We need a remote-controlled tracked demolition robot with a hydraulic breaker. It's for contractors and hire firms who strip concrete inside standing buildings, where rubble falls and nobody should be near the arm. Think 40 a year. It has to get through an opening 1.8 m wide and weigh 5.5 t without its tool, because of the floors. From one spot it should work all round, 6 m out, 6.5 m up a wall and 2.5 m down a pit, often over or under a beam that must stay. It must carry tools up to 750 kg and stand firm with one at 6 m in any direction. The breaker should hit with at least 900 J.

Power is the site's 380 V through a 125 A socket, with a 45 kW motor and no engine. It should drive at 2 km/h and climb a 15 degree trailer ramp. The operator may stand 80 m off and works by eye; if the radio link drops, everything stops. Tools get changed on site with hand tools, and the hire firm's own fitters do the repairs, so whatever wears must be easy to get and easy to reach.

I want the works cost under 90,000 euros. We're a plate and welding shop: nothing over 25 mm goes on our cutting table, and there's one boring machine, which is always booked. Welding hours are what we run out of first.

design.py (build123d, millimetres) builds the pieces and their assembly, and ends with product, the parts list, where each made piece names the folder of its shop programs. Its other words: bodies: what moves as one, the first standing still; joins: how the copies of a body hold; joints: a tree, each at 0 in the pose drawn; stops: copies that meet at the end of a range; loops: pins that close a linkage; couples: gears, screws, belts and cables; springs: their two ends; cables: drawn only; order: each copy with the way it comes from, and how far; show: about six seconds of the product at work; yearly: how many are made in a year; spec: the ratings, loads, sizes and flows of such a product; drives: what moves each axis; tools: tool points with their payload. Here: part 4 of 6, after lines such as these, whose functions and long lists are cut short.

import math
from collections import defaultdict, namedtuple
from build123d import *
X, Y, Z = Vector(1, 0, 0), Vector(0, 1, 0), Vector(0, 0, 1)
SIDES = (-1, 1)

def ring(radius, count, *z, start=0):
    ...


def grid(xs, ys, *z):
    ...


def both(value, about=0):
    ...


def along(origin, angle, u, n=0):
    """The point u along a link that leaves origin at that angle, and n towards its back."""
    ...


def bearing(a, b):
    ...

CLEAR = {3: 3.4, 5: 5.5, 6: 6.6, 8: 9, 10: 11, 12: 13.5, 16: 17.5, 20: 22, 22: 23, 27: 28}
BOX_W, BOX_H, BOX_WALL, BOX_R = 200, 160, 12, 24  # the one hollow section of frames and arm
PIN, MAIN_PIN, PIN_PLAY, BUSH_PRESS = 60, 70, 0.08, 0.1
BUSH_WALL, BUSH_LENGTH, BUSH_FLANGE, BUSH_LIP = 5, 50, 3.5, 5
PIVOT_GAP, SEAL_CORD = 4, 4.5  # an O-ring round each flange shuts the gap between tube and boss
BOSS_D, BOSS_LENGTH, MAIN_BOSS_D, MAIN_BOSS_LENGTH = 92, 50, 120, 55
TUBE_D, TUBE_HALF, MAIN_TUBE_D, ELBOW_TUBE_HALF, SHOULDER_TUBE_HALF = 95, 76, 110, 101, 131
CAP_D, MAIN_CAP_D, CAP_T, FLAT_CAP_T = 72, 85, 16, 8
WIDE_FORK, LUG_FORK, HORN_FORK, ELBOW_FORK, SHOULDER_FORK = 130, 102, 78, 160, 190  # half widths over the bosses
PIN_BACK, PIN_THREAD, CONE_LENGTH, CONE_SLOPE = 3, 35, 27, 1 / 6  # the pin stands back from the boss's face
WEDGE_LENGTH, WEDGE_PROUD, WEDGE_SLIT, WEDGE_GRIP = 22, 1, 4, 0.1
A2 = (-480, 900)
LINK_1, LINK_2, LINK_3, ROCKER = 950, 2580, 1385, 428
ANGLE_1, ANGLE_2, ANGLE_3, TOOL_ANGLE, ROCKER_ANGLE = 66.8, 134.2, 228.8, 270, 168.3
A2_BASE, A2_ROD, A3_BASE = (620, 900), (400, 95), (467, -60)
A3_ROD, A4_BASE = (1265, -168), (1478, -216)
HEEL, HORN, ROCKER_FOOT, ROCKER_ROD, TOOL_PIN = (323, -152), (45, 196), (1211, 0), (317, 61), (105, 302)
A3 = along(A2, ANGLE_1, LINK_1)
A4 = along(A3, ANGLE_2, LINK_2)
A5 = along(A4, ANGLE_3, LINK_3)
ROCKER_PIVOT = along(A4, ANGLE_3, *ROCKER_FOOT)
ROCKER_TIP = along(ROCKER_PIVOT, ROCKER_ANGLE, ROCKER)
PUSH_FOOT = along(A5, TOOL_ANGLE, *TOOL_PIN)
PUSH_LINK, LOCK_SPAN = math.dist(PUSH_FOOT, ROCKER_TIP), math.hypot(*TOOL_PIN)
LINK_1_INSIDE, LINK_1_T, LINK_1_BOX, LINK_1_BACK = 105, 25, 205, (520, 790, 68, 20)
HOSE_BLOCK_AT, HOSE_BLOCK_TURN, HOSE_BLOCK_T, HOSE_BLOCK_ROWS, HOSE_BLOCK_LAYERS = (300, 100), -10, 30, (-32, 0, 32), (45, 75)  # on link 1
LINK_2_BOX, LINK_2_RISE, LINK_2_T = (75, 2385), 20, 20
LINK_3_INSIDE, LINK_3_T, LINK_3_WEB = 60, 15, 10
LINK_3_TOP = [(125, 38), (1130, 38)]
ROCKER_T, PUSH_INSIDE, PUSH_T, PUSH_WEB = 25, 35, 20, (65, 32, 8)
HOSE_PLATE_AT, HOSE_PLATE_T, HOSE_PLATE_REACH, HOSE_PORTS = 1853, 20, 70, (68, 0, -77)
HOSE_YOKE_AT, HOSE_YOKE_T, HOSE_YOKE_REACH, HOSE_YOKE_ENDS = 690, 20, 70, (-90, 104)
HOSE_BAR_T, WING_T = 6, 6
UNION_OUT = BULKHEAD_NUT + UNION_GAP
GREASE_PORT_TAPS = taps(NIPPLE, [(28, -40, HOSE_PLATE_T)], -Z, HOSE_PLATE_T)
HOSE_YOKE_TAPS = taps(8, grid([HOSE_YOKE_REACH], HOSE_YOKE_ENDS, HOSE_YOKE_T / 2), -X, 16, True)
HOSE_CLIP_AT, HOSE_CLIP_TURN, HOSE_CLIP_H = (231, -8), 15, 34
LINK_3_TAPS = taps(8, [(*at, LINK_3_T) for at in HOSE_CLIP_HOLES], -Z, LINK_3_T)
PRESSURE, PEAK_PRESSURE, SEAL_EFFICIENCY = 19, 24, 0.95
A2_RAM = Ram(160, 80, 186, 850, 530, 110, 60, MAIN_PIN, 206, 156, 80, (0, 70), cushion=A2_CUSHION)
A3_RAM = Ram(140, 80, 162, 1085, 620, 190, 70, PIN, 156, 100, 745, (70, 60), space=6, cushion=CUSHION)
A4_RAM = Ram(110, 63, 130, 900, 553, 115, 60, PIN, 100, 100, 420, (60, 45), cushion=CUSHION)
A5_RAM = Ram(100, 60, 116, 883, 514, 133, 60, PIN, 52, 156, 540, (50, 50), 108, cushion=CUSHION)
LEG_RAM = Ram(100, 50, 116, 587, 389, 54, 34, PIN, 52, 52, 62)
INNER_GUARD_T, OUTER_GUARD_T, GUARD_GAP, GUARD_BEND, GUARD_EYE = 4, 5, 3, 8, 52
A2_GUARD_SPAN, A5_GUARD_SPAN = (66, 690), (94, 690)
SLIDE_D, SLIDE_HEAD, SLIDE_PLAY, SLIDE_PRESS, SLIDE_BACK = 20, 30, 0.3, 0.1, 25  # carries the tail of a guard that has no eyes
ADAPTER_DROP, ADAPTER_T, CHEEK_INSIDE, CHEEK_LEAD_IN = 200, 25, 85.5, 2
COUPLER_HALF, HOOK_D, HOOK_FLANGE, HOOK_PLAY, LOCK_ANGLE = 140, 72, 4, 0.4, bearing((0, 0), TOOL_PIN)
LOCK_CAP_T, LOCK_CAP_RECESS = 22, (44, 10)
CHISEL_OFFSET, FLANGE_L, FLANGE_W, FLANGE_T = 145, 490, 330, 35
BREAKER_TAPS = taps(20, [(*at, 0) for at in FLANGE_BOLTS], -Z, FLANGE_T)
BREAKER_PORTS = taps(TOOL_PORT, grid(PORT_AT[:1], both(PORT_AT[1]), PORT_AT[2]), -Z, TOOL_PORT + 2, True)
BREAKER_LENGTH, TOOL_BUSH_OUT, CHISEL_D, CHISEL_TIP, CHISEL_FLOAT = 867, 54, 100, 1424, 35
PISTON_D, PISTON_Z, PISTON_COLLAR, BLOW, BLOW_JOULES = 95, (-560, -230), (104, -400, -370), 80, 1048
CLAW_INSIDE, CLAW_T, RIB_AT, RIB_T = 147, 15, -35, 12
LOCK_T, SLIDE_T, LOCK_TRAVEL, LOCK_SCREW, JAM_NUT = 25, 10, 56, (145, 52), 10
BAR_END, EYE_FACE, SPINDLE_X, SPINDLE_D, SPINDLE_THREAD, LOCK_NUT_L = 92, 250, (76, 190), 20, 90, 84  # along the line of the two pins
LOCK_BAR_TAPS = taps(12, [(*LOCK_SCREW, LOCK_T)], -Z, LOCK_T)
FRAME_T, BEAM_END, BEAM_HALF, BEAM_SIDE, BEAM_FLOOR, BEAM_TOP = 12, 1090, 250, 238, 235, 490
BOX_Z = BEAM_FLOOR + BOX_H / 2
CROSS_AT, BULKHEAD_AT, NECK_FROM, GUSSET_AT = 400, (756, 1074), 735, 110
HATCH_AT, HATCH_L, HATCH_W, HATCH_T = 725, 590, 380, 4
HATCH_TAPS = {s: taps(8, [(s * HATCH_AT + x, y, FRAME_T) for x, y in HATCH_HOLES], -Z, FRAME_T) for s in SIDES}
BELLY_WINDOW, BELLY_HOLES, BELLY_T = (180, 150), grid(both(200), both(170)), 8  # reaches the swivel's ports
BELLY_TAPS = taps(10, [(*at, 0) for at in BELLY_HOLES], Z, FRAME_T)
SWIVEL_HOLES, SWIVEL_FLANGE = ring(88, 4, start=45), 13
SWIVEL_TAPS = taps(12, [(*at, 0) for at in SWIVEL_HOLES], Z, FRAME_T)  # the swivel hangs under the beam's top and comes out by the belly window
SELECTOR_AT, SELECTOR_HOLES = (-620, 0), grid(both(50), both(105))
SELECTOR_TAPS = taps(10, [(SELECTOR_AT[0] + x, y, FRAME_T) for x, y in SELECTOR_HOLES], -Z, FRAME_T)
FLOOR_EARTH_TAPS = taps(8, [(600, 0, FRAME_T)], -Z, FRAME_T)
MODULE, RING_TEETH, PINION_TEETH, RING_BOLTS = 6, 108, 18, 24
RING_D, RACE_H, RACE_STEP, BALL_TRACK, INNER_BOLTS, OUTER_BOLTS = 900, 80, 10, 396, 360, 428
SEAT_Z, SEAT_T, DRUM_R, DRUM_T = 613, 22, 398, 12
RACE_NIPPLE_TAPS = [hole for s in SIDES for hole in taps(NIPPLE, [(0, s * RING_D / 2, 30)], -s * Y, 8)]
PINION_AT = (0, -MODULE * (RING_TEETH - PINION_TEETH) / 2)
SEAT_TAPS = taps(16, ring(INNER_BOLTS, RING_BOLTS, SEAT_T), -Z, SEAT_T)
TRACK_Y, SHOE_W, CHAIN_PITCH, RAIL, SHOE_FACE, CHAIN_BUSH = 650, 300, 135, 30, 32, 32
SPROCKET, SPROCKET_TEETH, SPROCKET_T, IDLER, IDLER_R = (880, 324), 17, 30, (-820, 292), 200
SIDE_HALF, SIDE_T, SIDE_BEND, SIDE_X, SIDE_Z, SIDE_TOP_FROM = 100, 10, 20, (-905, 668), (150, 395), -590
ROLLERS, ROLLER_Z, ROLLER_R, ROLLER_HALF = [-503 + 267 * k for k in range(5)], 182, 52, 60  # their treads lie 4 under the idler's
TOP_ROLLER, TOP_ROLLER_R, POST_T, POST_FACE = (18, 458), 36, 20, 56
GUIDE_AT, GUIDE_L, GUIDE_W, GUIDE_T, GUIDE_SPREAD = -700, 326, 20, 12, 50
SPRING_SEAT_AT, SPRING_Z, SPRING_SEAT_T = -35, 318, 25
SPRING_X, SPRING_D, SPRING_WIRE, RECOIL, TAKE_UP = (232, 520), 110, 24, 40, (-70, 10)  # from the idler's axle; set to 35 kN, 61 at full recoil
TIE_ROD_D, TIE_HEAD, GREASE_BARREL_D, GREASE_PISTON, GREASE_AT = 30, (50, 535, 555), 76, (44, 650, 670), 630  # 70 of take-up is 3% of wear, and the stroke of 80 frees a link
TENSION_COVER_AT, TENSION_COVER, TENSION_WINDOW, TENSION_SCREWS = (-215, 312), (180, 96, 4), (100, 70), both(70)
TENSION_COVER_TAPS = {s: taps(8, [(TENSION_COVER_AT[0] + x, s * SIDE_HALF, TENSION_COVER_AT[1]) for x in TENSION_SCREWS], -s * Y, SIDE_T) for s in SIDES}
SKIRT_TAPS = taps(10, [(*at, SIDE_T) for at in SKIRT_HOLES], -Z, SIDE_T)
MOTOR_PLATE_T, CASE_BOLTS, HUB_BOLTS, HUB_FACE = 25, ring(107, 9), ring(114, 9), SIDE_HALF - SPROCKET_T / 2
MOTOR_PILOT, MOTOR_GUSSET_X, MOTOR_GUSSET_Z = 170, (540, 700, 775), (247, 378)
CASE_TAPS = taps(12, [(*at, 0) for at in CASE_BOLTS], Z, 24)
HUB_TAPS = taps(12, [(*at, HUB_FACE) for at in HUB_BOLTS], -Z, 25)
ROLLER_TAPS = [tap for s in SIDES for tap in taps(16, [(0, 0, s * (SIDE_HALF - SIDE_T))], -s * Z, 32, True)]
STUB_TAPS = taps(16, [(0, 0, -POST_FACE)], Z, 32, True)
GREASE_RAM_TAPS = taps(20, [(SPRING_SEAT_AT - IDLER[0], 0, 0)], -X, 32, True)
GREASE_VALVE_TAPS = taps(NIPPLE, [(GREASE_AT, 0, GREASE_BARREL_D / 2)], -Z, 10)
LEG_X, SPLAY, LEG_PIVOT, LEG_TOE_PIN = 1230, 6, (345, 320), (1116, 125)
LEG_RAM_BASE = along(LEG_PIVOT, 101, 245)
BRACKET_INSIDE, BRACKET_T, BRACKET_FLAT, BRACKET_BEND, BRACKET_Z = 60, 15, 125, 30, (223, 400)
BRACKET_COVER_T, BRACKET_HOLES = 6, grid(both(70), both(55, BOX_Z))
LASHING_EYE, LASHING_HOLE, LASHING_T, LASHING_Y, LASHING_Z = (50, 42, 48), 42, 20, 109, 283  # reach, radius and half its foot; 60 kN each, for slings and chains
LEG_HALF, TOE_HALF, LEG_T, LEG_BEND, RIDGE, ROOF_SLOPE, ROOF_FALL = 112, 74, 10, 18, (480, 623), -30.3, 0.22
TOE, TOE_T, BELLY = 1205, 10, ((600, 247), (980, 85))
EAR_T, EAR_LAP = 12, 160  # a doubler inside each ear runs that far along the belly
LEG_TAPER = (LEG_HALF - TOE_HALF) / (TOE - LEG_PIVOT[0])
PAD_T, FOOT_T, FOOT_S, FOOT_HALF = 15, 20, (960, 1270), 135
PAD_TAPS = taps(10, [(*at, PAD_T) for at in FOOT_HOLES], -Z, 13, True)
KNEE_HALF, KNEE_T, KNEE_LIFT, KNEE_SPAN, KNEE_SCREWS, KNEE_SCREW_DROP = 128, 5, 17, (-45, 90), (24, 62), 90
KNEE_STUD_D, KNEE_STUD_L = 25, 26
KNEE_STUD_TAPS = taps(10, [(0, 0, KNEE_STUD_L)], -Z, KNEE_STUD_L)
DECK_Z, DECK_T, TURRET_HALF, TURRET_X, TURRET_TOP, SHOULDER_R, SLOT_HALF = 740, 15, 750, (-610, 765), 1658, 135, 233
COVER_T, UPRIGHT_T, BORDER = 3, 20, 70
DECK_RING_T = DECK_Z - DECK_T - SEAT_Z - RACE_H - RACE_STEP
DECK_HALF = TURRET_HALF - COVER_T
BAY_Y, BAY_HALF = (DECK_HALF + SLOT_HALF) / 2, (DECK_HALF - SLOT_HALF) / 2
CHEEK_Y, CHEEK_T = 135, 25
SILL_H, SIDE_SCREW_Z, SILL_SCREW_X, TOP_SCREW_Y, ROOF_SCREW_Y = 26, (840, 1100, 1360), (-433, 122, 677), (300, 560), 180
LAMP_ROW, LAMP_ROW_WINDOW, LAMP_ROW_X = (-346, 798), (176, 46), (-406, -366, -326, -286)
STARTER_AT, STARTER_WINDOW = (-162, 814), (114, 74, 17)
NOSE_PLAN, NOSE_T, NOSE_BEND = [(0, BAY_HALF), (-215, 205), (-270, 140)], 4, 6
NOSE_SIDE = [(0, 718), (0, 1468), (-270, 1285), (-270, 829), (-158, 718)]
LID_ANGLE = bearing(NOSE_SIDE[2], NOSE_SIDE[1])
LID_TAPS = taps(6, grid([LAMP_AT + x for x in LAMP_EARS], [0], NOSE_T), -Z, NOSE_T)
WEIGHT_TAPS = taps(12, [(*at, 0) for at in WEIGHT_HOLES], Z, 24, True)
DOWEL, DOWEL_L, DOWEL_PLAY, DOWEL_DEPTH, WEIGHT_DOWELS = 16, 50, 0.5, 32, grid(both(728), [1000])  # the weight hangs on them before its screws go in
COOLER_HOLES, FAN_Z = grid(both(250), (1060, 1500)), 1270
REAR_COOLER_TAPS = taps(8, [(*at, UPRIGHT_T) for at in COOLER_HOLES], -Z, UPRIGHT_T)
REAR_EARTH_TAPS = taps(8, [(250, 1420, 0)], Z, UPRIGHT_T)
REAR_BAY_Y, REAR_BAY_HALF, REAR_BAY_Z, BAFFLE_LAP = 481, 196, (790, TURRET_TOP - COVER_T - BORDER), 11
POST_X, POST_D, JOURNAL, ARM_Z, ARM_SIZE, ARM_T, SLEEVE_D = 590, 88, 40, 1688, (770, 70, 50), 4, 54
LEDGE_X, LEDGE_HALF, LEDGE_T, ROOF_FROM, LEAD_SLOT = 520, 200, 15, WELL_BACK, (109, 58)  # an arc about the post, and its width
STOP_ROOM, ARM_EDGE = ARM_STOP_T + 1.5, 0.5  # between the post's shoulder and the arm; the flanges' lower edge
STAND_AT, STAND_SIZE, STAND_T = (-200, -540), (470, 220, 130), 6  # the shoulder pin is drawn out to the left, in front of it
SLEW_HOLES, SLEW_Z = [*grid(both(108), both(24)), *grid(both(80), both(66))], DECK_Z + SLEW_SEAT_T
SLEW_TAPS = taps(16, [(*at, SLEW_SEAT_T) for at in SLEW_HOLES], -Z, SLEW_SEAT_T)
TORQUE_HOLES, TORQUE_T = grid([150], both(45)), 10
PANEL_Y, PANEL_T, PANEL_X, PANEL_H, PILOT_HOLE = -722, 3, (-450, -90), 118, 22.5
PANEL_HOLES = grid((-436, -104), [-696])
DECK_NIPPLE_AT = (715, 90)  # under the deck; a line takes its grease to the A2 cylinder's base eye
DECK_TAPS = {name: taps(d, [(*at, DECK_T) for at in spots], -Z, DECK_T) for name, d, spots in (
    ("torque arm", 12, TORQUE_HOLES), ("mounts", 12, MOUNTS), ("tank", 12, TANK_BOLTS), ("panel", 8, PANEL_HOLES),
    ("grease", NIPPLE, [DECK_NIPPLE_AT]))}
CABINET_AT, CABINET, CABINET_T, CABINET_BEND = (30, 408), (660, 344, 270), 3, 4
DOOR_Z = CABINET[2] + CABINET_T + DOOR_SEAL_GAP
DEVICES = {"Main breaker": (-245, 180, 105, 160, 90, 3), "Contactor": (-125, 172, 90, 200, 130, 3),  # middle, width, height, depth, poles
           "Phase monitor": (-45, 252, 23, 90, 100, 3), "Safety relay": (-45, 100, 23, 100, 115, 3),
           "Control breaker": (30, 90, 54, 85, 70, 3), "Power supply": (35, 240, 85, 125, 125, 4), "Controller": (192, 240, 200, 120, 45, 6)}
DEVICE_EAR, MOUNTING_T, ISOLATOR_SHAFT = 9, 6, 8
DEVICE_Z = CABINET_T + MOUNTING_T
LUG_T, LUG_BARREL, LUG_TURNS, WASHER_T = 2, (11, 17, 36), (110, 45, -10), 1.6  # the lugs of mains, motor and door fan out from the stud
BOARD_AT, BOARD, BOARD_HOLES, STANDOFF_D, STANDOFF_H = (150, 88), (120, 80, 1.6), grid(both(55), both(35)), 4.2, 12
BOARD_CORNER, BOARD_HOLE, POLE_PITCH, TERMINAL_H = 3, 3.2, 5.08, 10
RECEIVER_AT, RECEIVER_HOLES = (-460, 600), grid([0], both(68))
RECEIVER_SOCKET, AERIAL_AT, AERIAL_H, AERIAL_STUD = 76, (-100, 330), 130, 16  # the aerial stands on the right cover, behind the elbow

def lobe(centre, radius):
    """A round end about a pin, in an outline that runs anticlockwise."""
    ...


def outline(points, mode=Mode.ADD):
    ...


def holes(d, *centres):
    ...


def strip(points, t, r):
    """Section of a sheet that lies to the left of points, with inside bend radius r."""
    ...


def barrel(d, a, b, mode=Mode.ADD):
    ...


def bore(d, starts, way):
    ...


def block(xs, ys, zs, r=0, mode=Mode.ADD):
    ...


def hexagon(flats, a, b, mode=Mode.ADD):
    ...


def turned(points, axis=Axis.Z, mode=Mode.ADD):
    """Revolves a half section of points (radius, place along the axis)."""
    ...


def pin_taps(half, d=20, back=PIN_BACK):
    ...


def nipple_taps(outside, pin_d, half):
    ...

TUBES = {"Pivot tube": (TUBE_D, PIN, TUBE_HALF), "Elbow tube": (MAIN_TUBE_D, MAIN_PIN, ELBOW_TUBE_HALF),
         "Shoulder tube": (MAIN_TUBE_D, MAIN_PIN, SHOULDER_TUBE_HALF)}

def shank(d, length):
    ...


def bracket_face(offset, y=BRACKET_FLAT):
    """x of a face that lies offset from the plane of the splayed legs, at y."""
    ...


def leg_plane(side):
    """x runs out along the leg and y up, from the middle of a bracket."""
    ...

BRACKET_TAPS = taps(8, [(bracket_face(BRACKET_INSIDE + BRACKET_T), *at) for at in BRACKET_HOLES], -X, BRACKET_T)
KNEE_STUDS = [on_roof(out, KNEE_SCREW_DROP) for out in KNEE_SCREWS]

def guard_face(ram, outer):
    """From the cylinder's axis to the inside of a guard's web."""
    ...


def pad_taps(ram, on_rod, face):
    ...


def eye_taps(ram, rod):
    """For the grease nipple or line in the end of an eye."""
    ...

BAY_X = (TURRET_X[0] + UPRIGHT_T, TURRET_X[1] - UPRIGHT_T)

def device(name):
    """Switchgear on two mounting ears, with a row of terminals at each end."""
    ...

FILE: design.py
def make_isolator_handle():
    """On the door; its shaft slides into the main breaker as the door goes on."""
    reach = DOOR_Z + CABINET_T - DEVICE_Z - DEVICES["Main breaker"][4] + 20
    with BuildPart() as part:
        add(pilot([(30, 6), (30, 16), (0, 16)]))
        block(both(8), both(28), (16, 40), 4)
        barrel(ISOLATOR_SHAFT, (0, 0, 0), (0, 0, -reach))
    return part.part


def make_control_breaker():
    return device("Control breaker")


def make_contactor():
    return device("Contactor")


def make_phase_monitor():
    return device("Phase monitor")


def make_safety_relay():
    return device("Safety relay")


def make_power_supply():
    return device("Power supply")


def make_controller():
    return device("Controller")


def make_relay_board():
    with BuildPart() as part:
        with BuildSketch():
            RectangleRounded(*BOARD[:2], BOARD_CORNER)
            holes(BOARD_HOLE, *BOARD_HOLES)
        extrude(amount=BOARD[2])
    return part.part


def make_cable_lug():
    d, start, end = LUG_BARREL
    with BuildPart() as part:
        with BuildSketch():
            outline([lobe((0, 0), 8), (start + 2, -4), (start + 2, 4)])
            holes(8.4, (0, 0))
        extrude(amount=LUG_T)
        barrel(d, (start, 0, d / 2 + 0.5), (end, 0, d / 2 + 0.5))
    return part.part


def make_washer():
    with BuildPart() as part:
        turned([(4.2, 0), (8, 0), (8, WASHER_T), (4.2, WASHER_T)])
    return part.part


def make_standoff():
    with BuildPart() as part:
        turned([(1.5, 0), (STANDOFF_D / 2, 0), (STANDOFF_D / 2, STANDOFF_H), (1.5, STANDOFF_H)])
    return part.part


def pilot(head):
    """A 22 mm panel device; z = 0 is the panel's face."""
    with BuildPart() as part:
        turned([(0, -45), (9, -45), (9, -22), (11, -22), (11, 0), (14.5, 0), (14.5, 6), *head])
    return part.part


def make_pilot_lamp():
    return pilot([(11, 6), (11, 15, 6), (0, 15)])


def make_push_button():
    return pilot([(14.5, 11), (11, 11), (11, 13), (0, 13)])


def make_stop_button():
    """Its palm head stands in the cover's window."""
    return pilot([(12, 6), (12, 34), (30, 34), (30, 50, 10), (0, 50)])


def make_pilot_nut():
    with BuildPart() as part:
        hexagon(28, (0, 0, 0), (0, 0, 8))
        bore(22, [(0, 0, 0)], 8 * Z)
    return part.part


STARTER_BUTTONS = both(24, STARTER_AT[0])


def make_side_panel():
    with BuildPart() as part:
        with BuildSketch(Plane.YZ.offset(PANEL_X[0])):
            strip([(PANEL_Y, DECK_Z + PANEL_H), (PANEL_Y, DECK_Z), (PANEL_Y + 50, DECK_Z)], PANEL_T, 4)
        extrude(amount=PANEL_X[1] - PANEL_X[0])
        bore(PILOT_HOLE, [(x, PANEL_Y, z) for x, z in grid(LAMP_ROW_X, LAMP_ROW[1:]) + grid(STARTER_BUTTONS, STARTER_AT[1:])], PANEL_T * Y)
        bore(CLEAR[8], [(*at, DECK_Z) for at in PANEL_HOLES], PANEL_T * Z)
    return part.part


def make_receiver():
    with BuildPart() as part:
        block(both(55), both(55), (0, 60), 10)
        block(both(14), both(78), (0, 4), 4)
        barrel(14, (0, 0, 60), (0, 0, RECEIVER_SOCKET))  # TNC socket for the aerial's lead
        bore(CLEAR[6], RECEIVER_HOLES, 4 * Z)
    return part.part


def make_aerial():
    """A stub in rubber, which gives way when it is hit; z = 0 is the cover's face."""
    with BuildPart() as part:
        turned([*shank(22, AERIAL_STUD), (20, 0), (20, 10), (10, 28), (7, AERIAL_H, 5), (0, AERIAL_H)])
    return part.part


# ======== Where each copy goes, in the order of assembly

# Every screw and nut goes in with medium-strength thread locker; those in the tank, with thread sealant
places, bodies, joins, order = defaultdict(list), defaultdict(list), [], []
joints, loops, couples, drives, springs = [], [], [], [], []
SCREWS = {"Bolt": "ISO4017", "Cap screw": "ISO4762", "Dome screw": "ISO7380", "Sunk screw": "ISO10642", "Board screw": "ISO7045"}


def at(origin, x_dir=X, z_dir=Z):
    return Plane(Vector(origin), x_dir=x_dir, z_dir=z_dir).location


def pointing(origin, z_dir):
    return Plane(Vector(origin), z_dir=z_dir).location


def lengthwise(y, x=0, z=0):
    """An upright plate along the machine; its thickness runs from y towards the left side."""
    return at((x, y, z), X, -Y)


def crosswise(x, y=0, z=0):
    """An upright plate across the machine; its thickness runs from x towards the rear."""
    return at((x, y, z), Y, X)


def spot(point, y=0):
    return Vector(point[0], y, point[1])


def link_frame(origin, angle):
    return at(spot(origin), spot(along((0, 0), angle, 1)), Y)


def facing(point, z, side):
    """On the side's face of a link, z from its middle, looking outward."""
    return Pos(*point, side * z) * Rot(X=90 - 90 * side)


def layer(inside, t, side):
    """A plate of thickness t whose inner face is that far from a link's middle."""
    return Pos(Z=inside if side > 0 else -inside - t)


def where(copy):
    piece, _, number = copy.rpartition("-")
    return places[piece][int(number) - 1]


def point_of(frame, point):
    return (frame * Pos(Vector(point))).position


def way_of(frame, way):
    return point_of(frame, way) - frame.position


def listed(vector):
    return [round(v, 5) for v in vector]


def join(kind, these, those):
    joins.extend([a, b, kind] for a in these for b in those)


class Stage:
    """A run of assembly steps on one body. Places and ways in are given in its own frame."""

    def __init__(self, body, frame=Location(), group=None, steps=None):
        self.body, self.frame, self.group = body, frame, group
        self.steps = [] if group else order if steps is None else steps

    def within(self, frame=Location(), body=None):
        return Stage(body or self.body, self.frame * frame, steps=self.steps)

    def aside(self, group, frame=Location(), body=None):
        return Stage(body or self.body, self.frame * frame, group)

    def copy(self, piece, place, body=None):
        places[piece].append(self.frame * place)
        name = f"{piece}-{len(places[piece])}"
        bodies[body or self.body].append(name)
        return name

    def step(self, names, way, travel):
        """The way in is a direction, or a list of moves from the place outward."""
        if isinstance(way, list):
            self.steps.append({"put": names, "path": [listed(way_of(self.frame, move)) for move in way]})
        else:
            self.steps.append({"put": names, "from": listed(way_of(self.frame, Vector(way).normalized())), "travel": travel})
        return names

    def put(self, piece, spots, way, weld=(), travel=300):
        names = self.step([self.copy(piece, place) for place in (spots if isinstance(spots, list) else [spots])], way, travel)
        join("weld", names, weld)
        return names

    def unit(self, parts, way, travel=300):
        return self.step([self.copy(*part) for part in parts], way, travel)

    def take(self, group, way, travel=300):
        self.steps.append({"group": group.group, "steps": group.steps})
        self.step(["@" + group.group], way, travel)

    def screw(self, kind, length, into, tapped, grip, clear=5):
        """Screws into the tapped holes of a copy, through a grip of that thickness."""
        local, by_way = self.frame.inverse() * where(into), defaultdict(list)
        for hole in tapped:
            by_way[tuple(hole.into)].append(local * pointing(hole.mouth - hole.into * grip, -hole.into))
        for way, spots in by_way.items():
            self.put(f"{kind} M{tapped[0].d}x{length}", spots, way_of(local, -Vector(way)), travel=length + clear)

    def tube(self, piece, centre, turn, way, plates):
        """Welds in a tube for two bushes, with its grease hole turned that far from x."""
        return self.put(piece, Pos(*centre, -TUBES[piece][2]) * Rot(Z=turn), way, plates)[0]

    def bushes(self, tube):
        outside, pin_d, half = TUBES[tube.rpartition("-")[0]]
        middle = self.within(self.frame.inverse() * where(tube) * Pos(Z=half))
        for s in SIDES:
            join("press", middle.put("Bush" if pin_d == PIN else "Main bush", facing((0, 0), half, s), s * Z, travel=BUSH_LENGTH + 5), [tube])
            middle.put("Dirt seal" if pin_d == PIN else "Main dirt seal", facing((0, 0), half + PIVOT_GAP / 2, s), s * Z, travel=10)
        middle.nipples(tube, nipple_taps(outside, pin_d, half))

    def nipples(self, into, tapped):
        local = self.frame.inverse() * where(into)
        for hole in tapped:
            self.put("Grease nipple", local * pointing(hole.mouth, -hole.into), way_of(local, -hole.into), travel=15)

    def bolt(self, kind, length, through, holes_in, grip, radial=False):
        """Screws through the plain holes of a copy, with a nut on its far side; behind a flange, the nuts come in from its rim."""
        local, nut, on_by = self.frame.inverse() * where(through), f"Nut M{holes_in[0].d}", length - grip - holes_in[0].depth + 2
        self.screw(kind, length, through, holes_in, grip)
        spots, way = [local * pointing(hole.mouth + hole.into * hole.depth, hole.into) for hole in holes_in], way_of(local, holes_in[0].into)
        if radial:
            for place, hole in zip(spots, holes_in):
                self.put(nut, place, [way * on_by, way_of(local, hole.mouth)])
        else:
            self.put(nut, spots, way, travel=on_by)

    def clinch(self, sheet, holes_in):
        local = self.frame.inverse() * where(sheet)
        spots = [local * pointing(hole.mouth + hole.into * hole.depth, hole.into) for hole in holes_in]
        join("press", self.put("Clinch nut", spots, way_of(local, holes_in[0].into), travel=10), [sheet])

    def pivot(self, piece, centre, half, side=-1):
        """A pin through a fork, with a sleeve, a cap and a screw at each end."""
        pin_copy = self.put(piece, Pos(*centre), side * Z, travel=2 * half + 20)[0]
        cap = {"Bracket pin": "Flat cap", "Elbow pin": "Main cap", "Shoulder pin": "Main cap", "Coupler pin": "Lock cap"}.get(piece, "Pin cap")
        back, proud = (0, 0) if piece == "Coupler pin" else (PIN_BACK, WEDGE_PROUD)
        boss, wedge_piece, length = ("Main boss", "Main sleeve", MAIN_BOSS_LENGTH) if cap == "Main cap" else ("Boss", "Pin sleeve", BOSS_LENGTH)
        for s in SIDES:
            if proud:
                foot = (self.frame * facing(centre, half - length, s)).position
                k = min(range(len(places[boss])), key=lambda k: (places[boss][k].position - foot).length)
                join("press", self.put(wedge_piece, facing(centre, half + proud, s), s * Z, travel=30), [f"{boss}-{k + 1}"])
            self.put(cap, facing(centre, half + proud, s), s * Z, travel=30)
        if cap == "Flat cap":
            self.screw("Sunk screw", 30, pin_copy, pin_taps(half, 12), FLAT_CAP_T + proud + back)
        elif cap == "Lock cap":
            self.screw("Cap screw", 40, pin_copy, pin_taps(half, back=back), LOCK_CAP_T - LOCK_CAP_RECESS[1])
        else:
            self.screw("Bolt", 45, pin_copy, pin_taps(half, back=back), CAP_T + proud + back)


def hinge(name, on, moves, frame, centre=(0, 0), axis=Z, **more):
    joints.append({"name": name, "type": "hinge", "on": on, "moves": moves, "at": listed(point_of(frame, centre)), "axis": listed(way_of(frame, axis)), **more})


def slide(name, on, moves, frame, axis, span, **more):
    joints.append({"name": name, "type": "slide", "on": on, "moves": moves, "at": listed(frame.position), "axis": listed(way_of(frame, axis)), "range": list(span), **more})


def close_loop(first, second, frame, centre):
    loops.append({"between": [first, second], "at": listed(point_of(frame, centre)), "axis": listed(way_of(frame, Z))})


def drive(joint, by, rated, speed, brake=True):
    drives.append({"joint": joint, "by": by, "rated": round(rated), "peak": round(rated * PEAK_PRESSURE / PRESSURE), "speed": speed, "brake": brake})


GUARD_SLIDES = {"A2 guard": (A2_GUARD_SPAN, 1), "A5 inner guard": (A5_GUARD_SPAN, -1)}  # the head rides on the barrel, or under the outer guard


def cylinder(stage, name, kind, ram, base, end, on, moves, flip=False, guards=()):
    """A cylinder between two pins in the stage's plane, with its guards (piece, on the rod, outer), built aside."""
    length = math.dist(base, end)
    group = stage.aside(f"{name} cylinder", Pos(*base) * Rot(Z=bearing(base, end)) * Rot(X=180 * flip), f"{name} barrel")
    parts = group.unit([(f"{kind} barrel", Location()), (f"{kind} rod", Pos(length), f"{name} rod")], Y)
    for on_rod, body in enumerate((None, f"{name} rod")):
        if on_rod or ram is not A2_RAM:  # that base eye has a grease line
            group.within(body=body).nipples(parts[on_rod], eye_taps(ram, on_rod))
    for piece, on_rod, outer in guards:
        holder = group.within(body=f"{name} rod" if on_rod else None)
        channel = holder.aside(piece, Pos(length) * Rot(Y=180) if on_rod else Location())
        web = channel.put(piece, Location(), -Y)
        if piece in GUARD_SLIDES:
            (_, tail), way = GUARD_SLIDES[piece]
            face = guard_face(ram, outer) + (way < 0) * INNER_GUARD_T
            join("press", channel.put("Guard slide", pointing((tail - SLIDE_BACK, -face, 0), way * Y), way * Y, travel=15), web)
            holder.take(channel, -Y)
        else:
            holder.steps += channel.steps
        holder.screw("Dome screw", 16, parts[on_rod], pad_taps(ram, on_rod, guard_face(ram, outer)), OUTER_GUARD_T if outer else INNER_GUARD_T)
    hinge(f"{name} trunnion", on, f"{name} barrel", group.frame)
    slide(f"{name} stroke", f"{name} barrel", f"{name} rod", group.frame, X, (round(ram.closed - length, 1), round(ram.closed + ram.stroke - length, 1)))
    close_loop(f"{name} rod", moves, group.frame, (length, 0))
    frames[name] = group.frame
    return group, parts


def moment(ram, base, end, pivot, pulls=False):
    """N m about pivot at working pressure, as the machine stands."""
    lever = math.dist(base, pivot) * abs(math.sin(math.radians(bearing(base, end) - bearing(base, pivot))))
    return SEAL_EFFICIENCY * PRESSURE * math.pi / 4 * (ram.bore ** 2 - pulls * ram.rod ** 2) * lever / 1000


frames = {}
ground = Stage("undercarriage")

# ---- Lower frame: MAG fillet welds throughout; bores and the ring's seat are cut after welding
# The two bosses of every fork are welded on a mandrel with a spacer, which holds the width between them
floor = ground.put("Beam floor", Pos(Z=BEAM_FLOOR - FRAME_T), Z)
crosses = ground.put("Cross member", [at((s * CROSS_AT, SIDE_HALF + FRAME_T - TRACK_Y, BOX_Z), Y) for s in SIDES], Z, floor)
cross_caps = {s: [ground.put("Cross cap", lengthwise(s * (TRACK_Y - SIDE_HALF) + (s < 0) * FRAME_T, x), s * Y, [cross])[0] for x, cross in zip(both(CROSS_AT), crosses)]
              for s in SIDES}
necks = ground.put("Neck", [at((s * NECK_FROM, 0, BOX_Z), s * X) for s in SIDES], Z, floor)
walls = ground.put("Beam side", [lengthwise(y) for y in (BEAM_SIDE, FRAME_T - BEAM_SIDE)], Z, floor + crosses)
for s, neck in zip(SIDES, necks):
    ground.put("Bulkhead", [crosswise(s * x - FRAME_T / 2) for x in BULKHEAD_AT], Z, floor + walls + [neck])
beam_top = ground.put("Beam top", Pos(Z=BEAM_TOP - FRAME_T), Z, walls)
for s, wall in zip(SIDES, walls[::-1]):
    ground.put("Gusset", [at((x - s * FRAME_T / 2, s * BEAM_SIDE, BEAM_TOP - FRAME_T), s * Y, s * X) for x in both(GUSSET_AT)], s * Y, beam_top + [wall])
seat = ground.put("Ring seat", Pos(Z=SEAT_Z - SEAT_T), Z, ground.put("Ring drum", Pos(Z=BEAM_TOP), Z, beam_top))

outer_walls = {}
for s, name, wall in zip(SIDES, ("left", "right"), walls[::-1]):
    side = ground.aside(f"{name} track frame", Pos(Y=s * TRACK_Y))
    halves, bars = {}, [(GUIDE_AT, z) for z in both(GUIDE_SPREAD, IDLER[1])]
    for k, piece in zip(SIDES, ("Track frame left", "Track frame right")):
        half = side.aside(f"{name} track frame, {piece.split()[-1]} half")
        halves[k] = half.put(piece, Location(), Z)
        half.put("Guide rail", [at((0, k * (SIDE_HALF - SIDE_T), z), X, -k * Y) for _, z in bars], -k * Y, halves[k], 30)
        if k == s:
            half.put("Guide bar", [at((x, k * SIDE_HALF, z), X, k * Y) for x, z in bars], k * Y, halves[k], 30)
        side.take(half, k * Y)
    join("weld", halves[-1], halves[1])
    rims = [side.put("Idler rim", lengthwise(k * SIDE_HALF + (k < 0) * SIDE_T), Z, halves[k], 50)[0] for k in SIDES]
    side.put("Idler fork", Pos(Z=SIDE_Z[1]), Z, halves[-1] + halves[1] + rims, 50)
    side.put("Spring seat", crosswise(SPRING_SEAT_AT), -Z, halves[-1] + halves[1])
    side.put("Frame end", crosswise(SIDE_X[1]), X, halves[-1] + halves[1])
    motor_plate = side.put("Motor plate", lengthwise(-s * SIDE_HALF + (s < 0) * MOTOR_PLATE_T, *SPROCKET), -s * Y, halves[-s])
    side.put("Roller post", lengthwise(-s * POST_FACE + (s < 0) * POST_T, *TOP_ROLLER), Z, halves[-s])
    ground.take(side, s * Y)
    join("weld", halves[-s], cross_caps[s])
    for x, cap in zip(both(CROSS_AT), cross_caps[s]):
        ground.put("Cross tie", at((x, s * (TRACK_Y - SIDE_HALF), SIDE_Z[1]), s * X), Z, halves[-s] + [cap])
    for z in MOTOR_GUSSET_Z:
        ground.put("Motor gusset", at((0, s * BEAM_SIDE, z + (s < 0) * FRAME_T), X, s * Z), X, motor_plate + [wall], 600)
    outer_walls[s] = halves[s][0]

LEGS = {}

for s, end, neck in zip(SIDES, ("front", "rear"), necks):
    head = ground.aside(f"{end} bracket", at((s * LEG_X, 0, 0), s * X))
    plates = head.put("Inner bracket", Location(), -X)
    webs = head.put("Bracket web", [lengthwise(y + BRACKET_T / 2) for y in both(BOX_W / 2 - BRACKET_T / 2)], X, plates)
    flanges = [head.put("Bracket flange", Pos(Z=z), k * Z, plates + webs)[0] for k, z in zip(SIDES, (BRACKET_Z[0], BRACKET_Z[1] - BRACKET_T))]
    plates = plates + head.put("Outer bracket", Location(), X, webs + flanges)
    head.put("Lashing eye", [lengthwise(y + LASHING_T / 2, bracket_face(BRACKET_INSIDE + BRACKET_T), LASHING_Z) for y in both(LASHING_Y)], X, plates[1:])
    for k in SIDES:
        wing_plane = head.within(leg_plane(k).location)
        tube = wing_plane.tube("Pivot tube", LEG_PIVOT, -90, k * Z, plates)
        for j in SIDES:
            wing_plane.put("Boss", facing(LEG_RAM_BASE, HORN_FORK - BOSS_LENGTH, j), j * Z, [plates[j * k > 0]], 70)
        LEGS[f"{end} {'left' if s * k < 0 else 'right'} leg"] = wing_plane.frame, tube, k
    ground.take(head, s * X)
    join("weld", plates[:1], [neck] + floor + walls)  # 12 mm fillets: 31 kN m of torsion is 57 MPa in the neck's alone, and 40 with floor and sides

# ---- Running gear. Travel: 38 cm3 motors through 45:1 hubs at 90%; 2.5 km/h is 218 degrees a second and 124 L/min for both
for s, name in zip(SIDES, ("left", "right")):
    side = ground.within(lengthwise(s * TRACK_Y))
    spring_axis, yoke, tensioner = Pos(IDLER[0], SPRING_Z) * Rot(X=90 + 90 * s), f"{name} idler yoke", f"{name} tensioner"
    spring_ends = [(IDLER[0] + x, SPRING_Z, 0) for x in SPRING_X]
    idler = side.unit([("Idler", Pos(*IDLER), f"{name} idler"), ("Idler yoke", Pos(*IDLER), yoke), ("Recoil spring", pointing(spring_ends[0], X), tensioner),
                       ("Tensioner", spring_axis, tensioner), ("Grease ram", spring_axis)], -X, 900)
    side.screw("Bolt", 50, idler[4], GREASE_RAM_TAPS, SPRING_SEAT_T)
    side.within(body=tensioner).nipples(idler[3], GREASE_VALVE_TAPS)
    side.put("Tension cover", Pos(*TENSION_COVER_AT) * layer(SIDE_HALF, TENSION_COVER[2], -s), -s * Z, travel=30)
    side.screw("Bolt", 16, outer_walls[s], TENSION_COVER_TAPS[s], TENSION_COVER[2])
    slide(f"{name} take-up", "undercarriage", tensioner, side.frame * spring_axis * Pos(GREASE_PISTON[1]), X, TAKE_UP, holds_by=idler[3:])
    slide(f"{name} recoil", tensioner, yoke, side.frame * spring_axis * Pos(SPRING_X[1]), X, (0, RECOIL))
    springs.append({"copy": idler[2], "from": [yoke, listed(point_of(side.frame, spring_ends[0]))], "to": [tensioner, listed(point_of(side.frame, spring_ends[1]))]})
    hinge(f"{name} idler", yoke, f"{name} idler", side.frame, IDLER)
    for n, x in enumerate(ROLLERS, 1):
        roller = side.unit([("Roller", Pos(x, ROLLER_Z), f"{name} roller {n}"), ("Roller shaft", Pos(x, ROLLER_Z))], -Y, 150)
        side.screw("Bolt", 35, roller[1], ROLLER_TAPS, SIDE_T)
        hinge(f"{name} roller {n}", "undercarriage", f"{name} roller {n}", side.frame, (x, ROLLER_Z))
    skirt = side.put("Chain skirt", layer(SIDE_HALF - 2 * SIDE_T, SIDE_T, -s), -Y, travel=150)
    side.screw("Bolt", 20, skirt[0], SKIRT_TAPS if s < 0 else [hole._replace(mouth=hole.mouth - SIDE_T * Z, into=Z) for hole in SKIRT_TAPS], SIDE_T)
    carrier = ground.within(at(spot(TOP_ROLLER, s * TRACK_Y), X, s * Y))
    roller = carrier.unit([("Top roller", Location(), f"{name} top roller"), ("Top roller stub", Location())], Z)
    carrier.screw("Bolt", 45, roller[1], STUB_TAPS, POST_T)
    hinge(f"{name} top roller", "undercarriage", f"{name} top roller", carrier.frame)
    final = ground.within(at(spot(SPROCKET, s * (TRACK_Y - SIDE_HALF)), X, s * Y))
    parts = final.unit([("Travel motor", Location()), ("Travel hub", Location(), f"{name} sprocket")], Z, 450)
    final.screw("Cap screw", 45, parts[0], CASE_TAPS, MOTOR_PLATE_T, 140)
    wheel = final.within(body=f"{name} sprocket")
    sprocket = wheel.put("Sprocket", Pos(Z=HUB_FACE), Z)
    wheel.screw("Cap screw", 50, parts[1], HUB_TAPS, SPROCKET_T)
    track = side.copy("Track", Location())
    order.append({"put": [track], "in_place": "wound"})  # closed by its master pin
    hinge(f"{name} track", "undercarriage", f"{name} sprocket", side.frame, SPROCKET)
    couples.append({"follows": f"{name} idler", "drive": f"{name} track", "between": [idler[0], sprocket[0]], "belt": track})
    drive(f"{name} track", parts, 4600, 218)

# ---- Outriggers
for name, (frame, tube, outward) in LEGS.items():
    mount = ground.within(frame)
    mount.bushes(tube)
    ram, parts = cylinder(mount, name, "Leg", LEG_RAM, LEG_RAM_BASE, LEG_TOE_PIN, "undercarriage", name, True)
    mount.take(ram, (1, 1))
    mount.pivot("Bracket pin", LEG_RAM_BASE, HORN_FORK, outward)
    leg, roof = mount.aside(name, body=name), Pos(*RIDGE) * Rot(Z=ROOF_SLOPE)
    halves, ears = [], []
    for s, piece in zip(SIDES, ("Leg left", "Leg right")):
        half, lean = leg.aside(f"{name}, {piece.split()[-1]} half"), math.atan(LEG_TAPER)
        halves += half.put(piece, Location(), s * Z)
        middle = Pos(*LEG_PIVOT, s * (LEG_HALF - (LEG_T + EAR_T / 2) / math.cos(lean))) * Rot(Y=s * math.degrees(lean))
        ears += half.put("Ear doubler", middle * Pos(Z=-EAR_T / 2), -s * Z, halves[-1:], 150)
        leg.take(half, s * Z)
        if s < 0:
            belly = leg.put("Leg belly", Pos(*BELLY[0]) * Rot(Z=bearing(*BELLY)) * Rot(X=-90), Z, halves)
    join("weld", halves[1:], halves[:1] + belly)
    join("weld", ears, belly)
    toe = leg.put("Toe plate", at((TOE, 0, 0), -Z, X), X, halves)
    leg.put("Foot", at((0, PAD_T, 0), X, Y), -Y, halves + toe)
    knee_studs = []
    for s, half, ear in zip(SIDES, halves, ears):
        leg.put("Boss", facing(LEG_PIVOT, WIDE_FORK - BOSS_LENGTH, s), s * Z, [half, ear], 70)
        leg.put("Boss", facing(LEG_TOE_PIN, HORN_FORK - BOSS_LENGTH, s), s * Z, [half], 70)
        knee_studs += leg.put("Knee stud", [facing(centre, KNEE_HALF - KNEE_T - KNEE_STUD_L, s) for centre in KNEE_STUDS], s * Z, [half], 30)
    leg.screw("Bolt", 30, leg.put("Foot pad", at((0, 0, 0), X, Y), -Y)[0], PAD_TAPS, FOOT_T)
    mount.take(leg, Vector(LEG_TOE_PIN) - Vector(LEG_RAM_BASE), 900)
    fitted = mount.within(body=name)
    fitted.pivot("Wide pin", LEG_PIVOT, WIDE_FORK, outward)
    fitted.pivot("Bracket pin", LEG_TOE_PIN, HORN_FORK, outward)
    fitted.put("Knee cover", roof * Rot(X=-90), way_of(roof, Y))
    for stud in knee_studs:
        fitted.screw("Dome screw", 20, stud, KNEE_STUD_TAPS, KNEE_T)
    hinge(name, "undercarriage", name, frame, LEG_PIVOT, range=[-15, 88])
    drive(name, parts, moment(LEG_RAM, LEG_RAM_BASE, LEG_TOE_PIN, LEG_PIVOT), 25)

for s, outer_bracket in zip(SIDES, ("Outer bracket-1", "Outer bracket-2")):
    head = ground.within(where(outer_bracket))
    head.put("Bracket cover", crosswise(bracket_face(BRACKET_INSIDE + BRACKET_T)), X, travel=30)
    head.screw("Bolt", 20, outer_bracket, BRACKET_TAPS, BRACKET_COVER_T)

# ---- Swivel, slewing ring and turret frame
ground.put("Selector block", Pos(*SELECTOR_AT, BEAM_FLOOR), Z)
ground.screw("Cap screw", 25, floor[0], SELECTOR_TAPS, 15)
floor_earth = ground.put("Bolt M8x16", where(floor[0]) * Pos(FLOOR_EARTH_TAPS[0].mouth), Z, travel=20)
for s in SIDES:
    ground.put("Hatch", Pos(s * HATCH_AT, 0, BEAM_TOP), Z, travel=30)
    ground.screw("Dome screw", 16, beam_top[0], HATCH_TAPS[s], HATCH_T)
swivel = ground.unit([("Swivel body", Pos(Z=BEAM_TOP)), ("Swivel stem", Pos(Z=BEAM_TOP), "turret")], -Z, 700)
ground.screw("Bolt", 25, beam_top[0], SWIVEL_TAPS, SWIVEL_FLANGE)
ground.put("Belly cover", Pos(Z=BEAM_FLOOR - FRAME_T - BELLY_T), -Z, travel=30)
ground.screw("Bolt", 20, floor[0], BELLY_TAPS, BELLY_T)
races = ground.unit([("Inner race", Pos(Z=SEAT_Z)), ("Outer race", Pos(Z=SEAT_Z + RACE_STEP), "turret")], Z)
ground.screw("Cap screw", 100, seat[0], SEAT_TAPS, RACE_H)

turret = ground.within(body="turret")
turret.nipples(races[1], RACE_NIPPLE_TAPS)
upper = turret.aside("turret frame")
deck = upper.put("Deck", Pos(Z=DECK_Z - DECK_T), Z)
upper.put("Deck ring", Pos(Z=DECK_Z - DECK_T - DECK_RING_T), -Z, deck)
slew_seat = upper.put("Slew seat", Pos(*PINION_AT, DECK_Z), Z, deck)
rear = upper.put("Rear upright", crosswise(BAY_X[1]), Z, deck)
upper.put("Air baffle", [crosswise(TURRET_X[1], y) for y in both(REAR_BAY_Y)], X, rear)
for s in SIDES:
    cheek = upper.put("Arm cheek", lengthwise(s * CHEEK_Y + (s > 0) * CHEEK_T), Z, deck + rear)
    for centre, half in ((A2, SHOULDER_FORK), (A2_BASE, ELBOW_FORK)):
        upper.put("Main boss", pointing(spot(centre, s * (half - MAIN_BOSS_LENGTH)), s * Y), s * Y, cheek, 70)
fronts = upper.put("Front upright", [crosswise(TURRET_X[0], s * BAY_Y) for s in SIDES], Z, deck)
sills = [upper.put("Sill", Pos(0, s * (DECK_HALF - UPRIGHT_T / 2), DECK_Z + (s < 0) * SILL_H) * Rot(X=180 * (s < 0)), s * Y, deck)[0] for s in SIDES]
stand = upper.put("Valve stand", Pos(*STAND_AT, DECK_Z), Z, deck)
ledge = upper.put("Post ledge", Pos(Z=TURRET_TOP - COVER_T - LEDGE_T), Z, rear)
post = upper.put("Cable post", Pos(POST_X, 0, TURRET_TOP - COVER_T), Z, ledge)
stop = upper.put("Arm stop", Pos(POST_X, 0, ARM_Z - STOP_ROOM) * Rot(Z=180), Z, post)
LID = Pos(0, 0, NOSE_SIDE[1][1]) * Rot(Y=-LID_ANGLE)
NOSE_SET = NOSE_T * math.sin(math.radians(bearing(*NOSE_PLAN[1::-1])))
lids = []
for s, name, upright in zip(SIDES, ("left", "right"), fronts):
    nose = upper.aside(f"{name} front guard", Pos(TURRET_X[0] - NOSE_SET, s * BAY_Y))
    shell = nose.put("Front guard", Location(), Z)
    lids += nose.put("Guard lid", LID, Z, shell)
    nose.clinch(lids[-1], LID_TAPS)
    nose.put("Guard chin", Location(), -Z, shell)
    upper.take(nose, -X)
    join("weld", shell, [upright])
turret.take(upper, Z)
for x, y in ring(OUTER_BOLTS, RING_BOLTS):  # in between track and deck, down beside the ring, then up into it
    turret.put("Cap screw M16x100", pointing((x, y, SEAT_Z + RACE_STEP), -Z), [-102 * Z, Vector(x, y).normalized() * 56, 94 * Z, math.copysign(900, y) * Y])
join("press", turret.put("Deck plug", Pos(-INNER_BOLTS, 0, DECK_Z), Z, travel=30), deck)
turret.put("Grease nipple", pointing((*DECK_NIPPLE_AT, DECK_Z - DECK_T), -Z), -Z, travel=15)
frame_earth = turret.put("Bolt M8x16", where(rear[0]) * pointing(REAR_EARTH_TAPS[0].mouth, -Z), -X, travel=20)
torque_arm = turret.put("Torque arm", Pos(Z=DECK_Z), Z, travel=170)
turret.screw("Bolt", 25, deck[0], DECK_TAPS["torque arm"], TORQUE_T)
join("glue", turret.put("Swivel collar", Pos(Z=DECK_Z), Z, travel=170), torque_arm)
# Slew: a 36 cm3 motor through 20:1 and 6:1 gives 12 kN m, and a turn in 16 s
slew = turret.unit([("Slew drive", Pos(*PINION_AT, SLEW_Z)), ("Slew pinion", Pos(*PINION_AT, SLEW_Z) * Rot(Z=-90), "slew pinion")], Z)
turret.screw("Cap screw", 40, slew_seat[0], SLEW_TAPS, 20, 460)  # class 10.9: 9.1 kN of shear on the worst at peak, against 15.5 of friction
hinge("slew", "undercarriage", "turret", Location(), range=[-180, 180])
hinge("slew pinion", "turret", "slew pinion", Pos(*PINION_AT, SEAT_Z + RACE_H / 2))
couples.append({"follows": "slew pinion", "drive": "slew", "ratio": -RING_TEETH / PINION_TEETH, "between": [slew[1], races[0]]})
drive("slew", slew, 12000, 22.5)

# ---- Arm: each link is welded aside, line-bored and bushed
plane = turret.within(lengthwise(0))
frames.update({"link 1": link_frame(A2, ANGLE_1), "link 2": link_frame(A3, ANGLE_2), "link 3": link_frame(A4, ANGLE_3),
               "rocker": link_frame(ROCKER_PIVOT, ROCKER_ANGLE), "tool": link_frame(A5, TOOL_ANGLE),
               "push link": link_frame(PUSH_FOOT, bearing(PUSH_FOOT, ROCKER_TIP))})
link_1, link_2, link_3, rocker, tool = (Stage(name, frames[name]) for name in ("link 1", "link 2", "link 3", "rocker", "tool"))
ENDS = {"A2": (A2_BASE, along(A2, ANGLE_1, *A2_ROD)), "A3": (along(A2, ANGLE_1, *A3_BASE), along(A3, ANGLE_2, *A3_ROD)),
        "A4": (along(A3, ANGLE_2, *A4_BASE), along(A4, ANGLE_3, *HEEL)), "A5": (along(A4, ANGLE_3, *HORN), along(ROCKER_PIVOT, ROCKER_ANGLE, *ROCKER_ROD))}

ram, a2_parts = cylinder(plane, "A2", "A2", A2_RAM, *ENDS["A2"], "turret", "link 1", False, [("A2 guard", 1, 0)])
plane.take(ram, (-1, 2))
plane.pivot("Elbow pin", A2_BASE, ELBOW_FORK)
weldment = link_1.aside("link 1")
cheeks = weldment.put("Link 1 side", layer(LINK_1_INSIDE, LINK_1_T, -1), -Z)
webs = weldment.put("Link 1 cross tube", at((LINK_1_BOX, 0, -LINK_1_INSIDE), Z, Y), Z, cheeks)
webs = webs + weldment.put("Link 1 back", Pos(Y=LINK_1_BACK[2]) * Rot(X=-90), Z, cheeks)
cheeks = cheeks + weldment.put("Link 1 side", layer(LINK_1_INSIDE, LINK_1_T, 1), Z, webs)
tube = weldment.tube("Shoulder tube", (0, 0), -90, Z, cheeks)
for s, cheek in zip(SIDES, cheeks):
    weldment.put("Boss", [facing(centre, WIDE_FORK - BOSS_LENGTH, s) for centre in (A2_ROD, A3_BASE)], s * Z, [cheek], 70)
    weldment.put("Main boss", facing((LINK_1, 0), ELBOW_FORK - MAIN_BOSS_LENGTH, s), s * Z, [cheek], 70)
LEFT = round(way_of(frames["link 1"], Z).dot(-Y))
HOSE_BLOCK = Pos(*HOSE_BLOCK_AT, LEFT * (LINK_1_INSIDE + LINK_1_T)) * Rot(Z=HOSE_BLOCK_TURN) * Rot(Y=90 - 90 * LEFT)
weldment.put("Hose block", HOSE_BLOCK, LEFT * Z, [cheeks[LEFT > 0]], 70)
weldment.bushes(tube)
link_1.take(weldment, (0.4, -1), 600)
plane.pivot("Shoulder pin", A2, SHOULDER_FORK)
link_1.pivot("Wide pin", A2_ROD, WIDE_FORK)

ram, a3_parts = cylinder(plane, "A3", "A3", A3_RAM, *ENDS["A3"], "link 1", "link 2", True, [("A3 inner guard", 0, 0), ("A3 outer guard", 1, 1)])
plane.take(ram, Vector(ENDS["A3"][1]) - Vector(ENDS["A3"][0]), 500)
link_1.pivot("Wide pin", A3_BASE, WIDE_FORK)
weldment = link_2.aside("link 2")
box = weldment.put("Link 2 box", at((LINK_2_BOX[0], LINK_2_RISE, 0)), Y)
weldment.put("Link 2 end", [crosswise(x, LINK_2_RISE) for x in (LINK_2_BOX[0] - LINK_3_WEB, LINK_2_BOX[1])], Y, box)
roots, hose_plates, yokes = [], {}, []
for s in SIDES:
    face = layer(BOX_H / 2, LINK_2_T, s)
    roots += weldment.put("Root plate", face, s * Z, box)
    lug, fork = weldment.put("Lug plate", face, s * Z, box), weldment.put("Fork plate", face, s * Z, box)
    doubler = weldment.put("Fork doubler", layer(BOX_H / 2 + LINK_2_T, LINK_2_T, s), s * Z, fork)
    weldment.put("Boss", facing((LINK_2, 0), WIDE_FORK - BOSS_LENGTH, s), s * Z, fork + doubler, 70)
    weldment.put("Boss", [facing(centre, LUG_FORK - BOSS_LENGTH, s) for centre in (A3_ROD, A4_BASE)], s * Z, lug, 70)
    hose_plates[s] = weldment.put("Hose plate", at((HOSE_PLATE_AT + s * HOSE_PLATE_T / 2, 0, s * BOX_H / 2), s * Z, -s * X), s * Z, box)
    yokes += weldment.put("Hose yoke", at((HOSE_YOKE_AT + s * HOSE_YOKE_T / 2, 0, s * BOX_H / 2), s * Z, -s * X), s * Z, box)
tube = weldment.tube("Elbow tube", (0, 0), 150, Z, roots)
for piece in ("Rear wing", "Front wing"):
    weldment.put(piece, Pos(Y=LINK_2_RISE + BOX_W / 2) * Rot(X=-90), Y, box)
weldment.bushes(tube)
link_2.take(weldment, Y, 500)
link_1.pivot("Elbow pin", (LINK_1, 0), ELBOW_FORK)
link_2.pivot("Lug pin", A3_ROD, LUG_FORK)

ram, a4_parts = cylinder(plane, "A4", "A4", A4_RAM, *ENDS["A4"], "link 2", "link 3", True, [("A4 inner guard", 0, 0), ("A4 outer guard", 1, 1)])
link_2.take(ram, (0.5, -1))
link_2.pivot("Lug pin", A4_BASE, LUG_FORK)
weldment = link_3.aside("link 3")
cheeks = weldment.put("Link 3 side", layer(LINK_3_INSIDE, LINK_3_T, -1), -Z)
webs = weldment.put("Link 3 top", Pos(*LINK_3_TOP[0]) * Rot(X=-90), Z, cheeks) + weldment.put("Link 3 belly", Location(), Z, cheeks)
cheeks = cheeks + weldment.put("Link 3 side", layer(LINK_3_INSIDE, LINK_3_T, 1), Z, webs)
tubes = [weldment.tube("Pivot tube", centre, turn, Z, cheeks) for centre, turn in (((0, 0), 150), (ROCKER_FOOT, -90), ((LINK_3, 0), -90))]
for s, cheek in zip(SIDES, cheeks):
    weldment.put("Boss", [facing(HEEL, LUG_FORK - BOSS_LENGTH, s), facing(HORN, HORN_FORK - BOSS_LENGTH, s)], s * Z, [cheek], 70)
for tube in tubes:
    weldment.bushes(tube)
link_2.take(weldment, X, 500)
link_2.pivot("Wide pin", (LINK_2, 0), WIDE_FORK)
link_3.pivot("Lug pin", HEEL, LUG_FORK)

ram, a5_parts = cylinder(plane, "A5", "A5", A5_RAM, *ENDS["A5"], "link 3", "rocker", False, [("A5 inner guard", 1, 0), ("A5 outer guard", 0, 1)])
link_3.take(ram, Y)
link_3.pivot("Horn pin", HORN, HORN_FORK)
weldment = Stage("push link", frames["push link"], "push link")
plates = weldment.put("Push link side", layer(PUSH_INSIDE, PUSH_T, -1), -Z)
webs = weldment.put("Push link web", [Pos(Y=y) * Rot(X=-90) for y in (PUSH_WEB[1], -PUSH_WEB[1] - PUSH_WEB[2])], Z, plates)
plates = plates + weldment.put("Push link side", layer(PUSH_INSIDE, PUSH_T, 1), Z, webs)
for centre, turn in (((0, 0), -90), ((PUSH_LINK, 0), 0)):
    weldment.bushes(weldment.tube("Pivot tube", centre, turn, Z, plates))
push_link, centres = weldment, ((0, 0), ROCKER_ROD, (ROCKER, 0))
for s, name in zip(SIDES, ("left", "right")):
    weldment = rocker.aside(f"{name} rocker")
    plate = weldment.put("Rocker", layer(WIDE_FORK - BOSS_LENGTH, ROCKER_T, s), s * Z)
    weldment.put("Boss", [facing(centre, WIDE_FORK - BOSS_LENGTH, s) for centre in centres], s * Z, plate, 70)
    rocker.take(weldment, s * Z)
rocker.take(push_link, X)
for centre in centres:
    rocker.pivot("Wide pin", centre, WIDE_FORK)

for name, on, moves, pivot, span in (("A2", "turret", "link 1", A2, [-9, 71]), ("A3", "link 1", "link 2", A3, [-49, 41]),
                                     ("A4", "link 2", "link 3", A4, [-105, 5]), ("A5", "link 3", "tool", A5, [-95, 40])):
    hinge(name, on, moves, plane.frame, pivot, range=span)
hinge("rocker", "link 3", "rocker", plane.frame, ROCKER_PIVOT)
hinge("push link", "tool", "push link", plane.frame, PUSH_FOOT)
close_loop("push link", "rocker", plane.frame, ROCKER_TIP)
ROCKER_RATIO = 0.72  # degrees of the rocker to one of the tool
# The ratings hold as the arm stands. At their worst stroke end A2, A3, A4 and A5 lift 74, 55, 21 and 12 kN m,
# and a 750 kg tool asks 66, 51, 19 and 5 there; one figure for each axis
drive("A2", a2_parts, moment(A2_RAM, *ENDS["A2"], A2, True), 15)  # 129 L/min of the pump's 140
drive("A3", a3_parts, moment(A3_RAM, *ENDS["A3"], A3), 17)  # 132 L/min on its longest lever
drive("A4", a4_parts, moment(A4_RAM, *ENDS["A4"], A4), 30)
drive("A5", a5_parts, moment(A5_RAM, *ENDS["A5"], ROCKER_PIVOT) * ROCKER_RATIO, 50)

# ---- Adapter, breaker and lock
# To change the tool, jam nuts and long nuts are run 56 back and the front pin follows, clear of its hook; the lock is drawn shut and has no joint
BREAKER = Pos(ADAPTER_DROP + ADAPTER_T, CHISEL_OFFSET) * at((0, 0, 0), -Y, -X)
frames["breaker"] = frames["tool"] * BREAKER
head = tool.aside("breaker")
base = head.put("Adapter plate", BREAKER, X)
for s in SIDES:
    cheek = head.put("Adapter cheek", layer(CHEEK_INSIDE, ADAPTER_T, s), -X, base)
    head.put("Adapter claw", layer(CLAW_INSIDE, CLAW_T, s), -X, base)
    head.put("Adapter rib", at((ADAPTER_DROP, RIB_AT + s * RIB_T / 2, s * (CHEEK_INSIDE + ADAPTER_T)), s * Z, -s * Y), -X, base + cheek)
breaker = head.unit([("Breaker", BREAKER), ("Tool bush", BREAKER), ("Chisel", BREAKER, "chisel"), ("Piston", BREAKER, "piston")], X)
head.screw("Bolt", 70, breaker[0], BREAKER_TAPS, ADAPTER_T)
# Spindle and nut lie on the line of the two pins and in the middle of bar and eye: 32 kN at relief is 131 MPa, without bending
for s, name in zip(SIDES, ("left", "right")):
    head.put("Hook sleeve", [Pos(*centre, s * (TUBE_HALF + PIVOT_GAP + HOOK_FLANGE)) * Rot(X=90 + 90 * s) for centre in ((0, 0), TOOL_PIN)], -s * Z, travel=40)
    lock, plates, axis = tool.aside(f"{name} lock", Rot(Z=LOCK_ANGLE)), layer(COUPLER_HALF - LOCK_T, LOCK_T, s), (0, s * (COUPLER_HALF - LOCK_T / 2))
    bar = lock.put("Lock bar", plates, s * Z)
    lock.put("Lock spindle", crosswise(SPINDLE_X[0], *axis), X, bar, 30)
    lock.put("Jam nut", crosswise(EYE_FACE - LOCK_NUT_L - JAM_NUT, *axis), X, travel=40)
    lock.put("Lock nut", crosswise(EYE_FACE - LOCK_NUT_L, *axis), X, travel=30)
    slider = lock.aside(f"{name} lock slide")
    slider.put("Lock slide", layer(COUPLER_HALF, SLIDE_T, s), s * Z, slider.put("Lock eye", plates, s * Z))
    lock.take(slider, s * Z, 80)
    lock.screw("Cap screw", 35, bar[0], LOCK_BAR_TAPS if s > 0 else [hole._replace(mouth=hole.mouth - LOCK_T * Z, into=Z) for hole in LOCK_BAR_TAPS], SLIDE_T)
    head.take(lock, -X, 250)
tool.take(head, X)
for centre in ((0, 0), TOOL_PIN):
    tool.pivot("Coupler pin", centre, COUPLER_HALF)
# The work presses the chisel in; the free piston of 18.7 kg then strikes it at 10.6 m/s, 1150 times a minute
slide("chisel", "tool", "chisel", frames["breaker"], Z, (0, CHISEL_FLOAT), holds_by="load")
slide("blow", "tool", "piston", frames["breaker"], Z, (0, BLOW))
drives.append({"joint": "blow", "by": [breaker[0], breaker[3]], "rated": 1000 * BLOW_JOULES / BLOW, "peak": 1000 * BLOW_JOULES / BLOW, "speed": 10600})

# ---- Hose fittings
for s, yoke, cheek in zip(SIDES, yokes, cheeks):
    port = lambda n, end, out=0: pointing((HOSE_PLATE_AT + end * (HOSE_PLATE_T / 2 + out), n, s * (BOX_H / 2 + HOSE_PLATE_REACH)), end * X)
    link_2.put("Bulkhead end", [port(n, -1) for n in HOSE_PORTS[::2]], -X, travel=55)
    link_2.put("Tool bulkhead end", port(HOSE_PORTS[1], -1), -X, travel=55)
    link_2.put("Bulkhead nut", [port(n, 1) for n in HOSE_PORTS[::2]], X, travel=35)
    link_2.put("Tool bulkhead nut", port(HOSE_PORTS[1], 1), X, travel=35)
    link_2.put("Union end", port(HOSE_PORTS[0], 1, UNION_OUT), X, travel=25)
    link_2.put("Quick coupling", port(HOSE_PORTS[1], 1, UNION_OUT), X, travel=30)
    link_2.put("Spare coupling", at(port(HOSE_PORTS[2], 1, UNION_OUT).position, -Z, X), X, travel=25)
    link_2.put("Hose bar", Pos(HOSE_YOKE_AT) * layer(BOX_H / 2 + HOSE_YOKE_REACH, HOSE_BAR_T, s), s * Z, travel=30)
    link_2.screw("Bolt", 20, yoke, HOSE_YOKE_TAPS, HOSE_BAR_T)
    link_3.put("Hose clip", Pos(*HOSE_CLIP_AT) * Rot(Z=HOSE_CLIP_TURN) * facing((0, 0), LINK_3_INSIDE + LINK_3_T, s), s * Z, travel=40)
    link_3.screw("Cap screw", 45, cheek, LINK_3_TAPS if s > 0 else [hole._replace(mouth=hole.mouth - LINK_3_T * Z, into=Z) for hole in LINK_3_TAPS], HOSE_CLIP_H)
GREASE_PORT = [point_of(frames["link 2"].inverse() * where(hose_plates[1][0]), GREASE_PORT_TAPS[0].mouth - k * HOSE_PLATE_T * Z) for k in (0, 1)]

link_2.put("Grease nipple", pointing(GREASE_PORT[0], -X), -X, travel=15)  # for the breaker's tool bush
tool.within(BREAKER).put("Tool hose end", [Pos(hole.mouth) for hole in BREAKER_PORTS], Z, travel=30)

# ---- Rear end, power unit and hydraulics
REAR = crosswise(TURRET_X[1])
cooler = turret.unit([("Cooler", REAR), ("Cooler fan", REAR * Pos(0, FAN_Z, -51), "fan")], X)
turret.screw("Bolt", 20, rear[0], REAR_COOLER_TAPS, 4)
hinge("fan", "turret", "fan", REAR, (0, FAN_Z))
drives.append({"joint": "fan", "by": cooler, "rated": 0.6, "peak": 1.2, "speed": 15000})
join("press", turret.put("Dowel", [crosswise(BAY_X[1], *place) for place in WEIGHT_DOWELS], X, travel=30), rear)
weight = turret.put("Rear weight", REAR, X)
turret.screw("Cap screw", 40, weight[0], WEIGHT_TAPS, UPRIGHT_T)
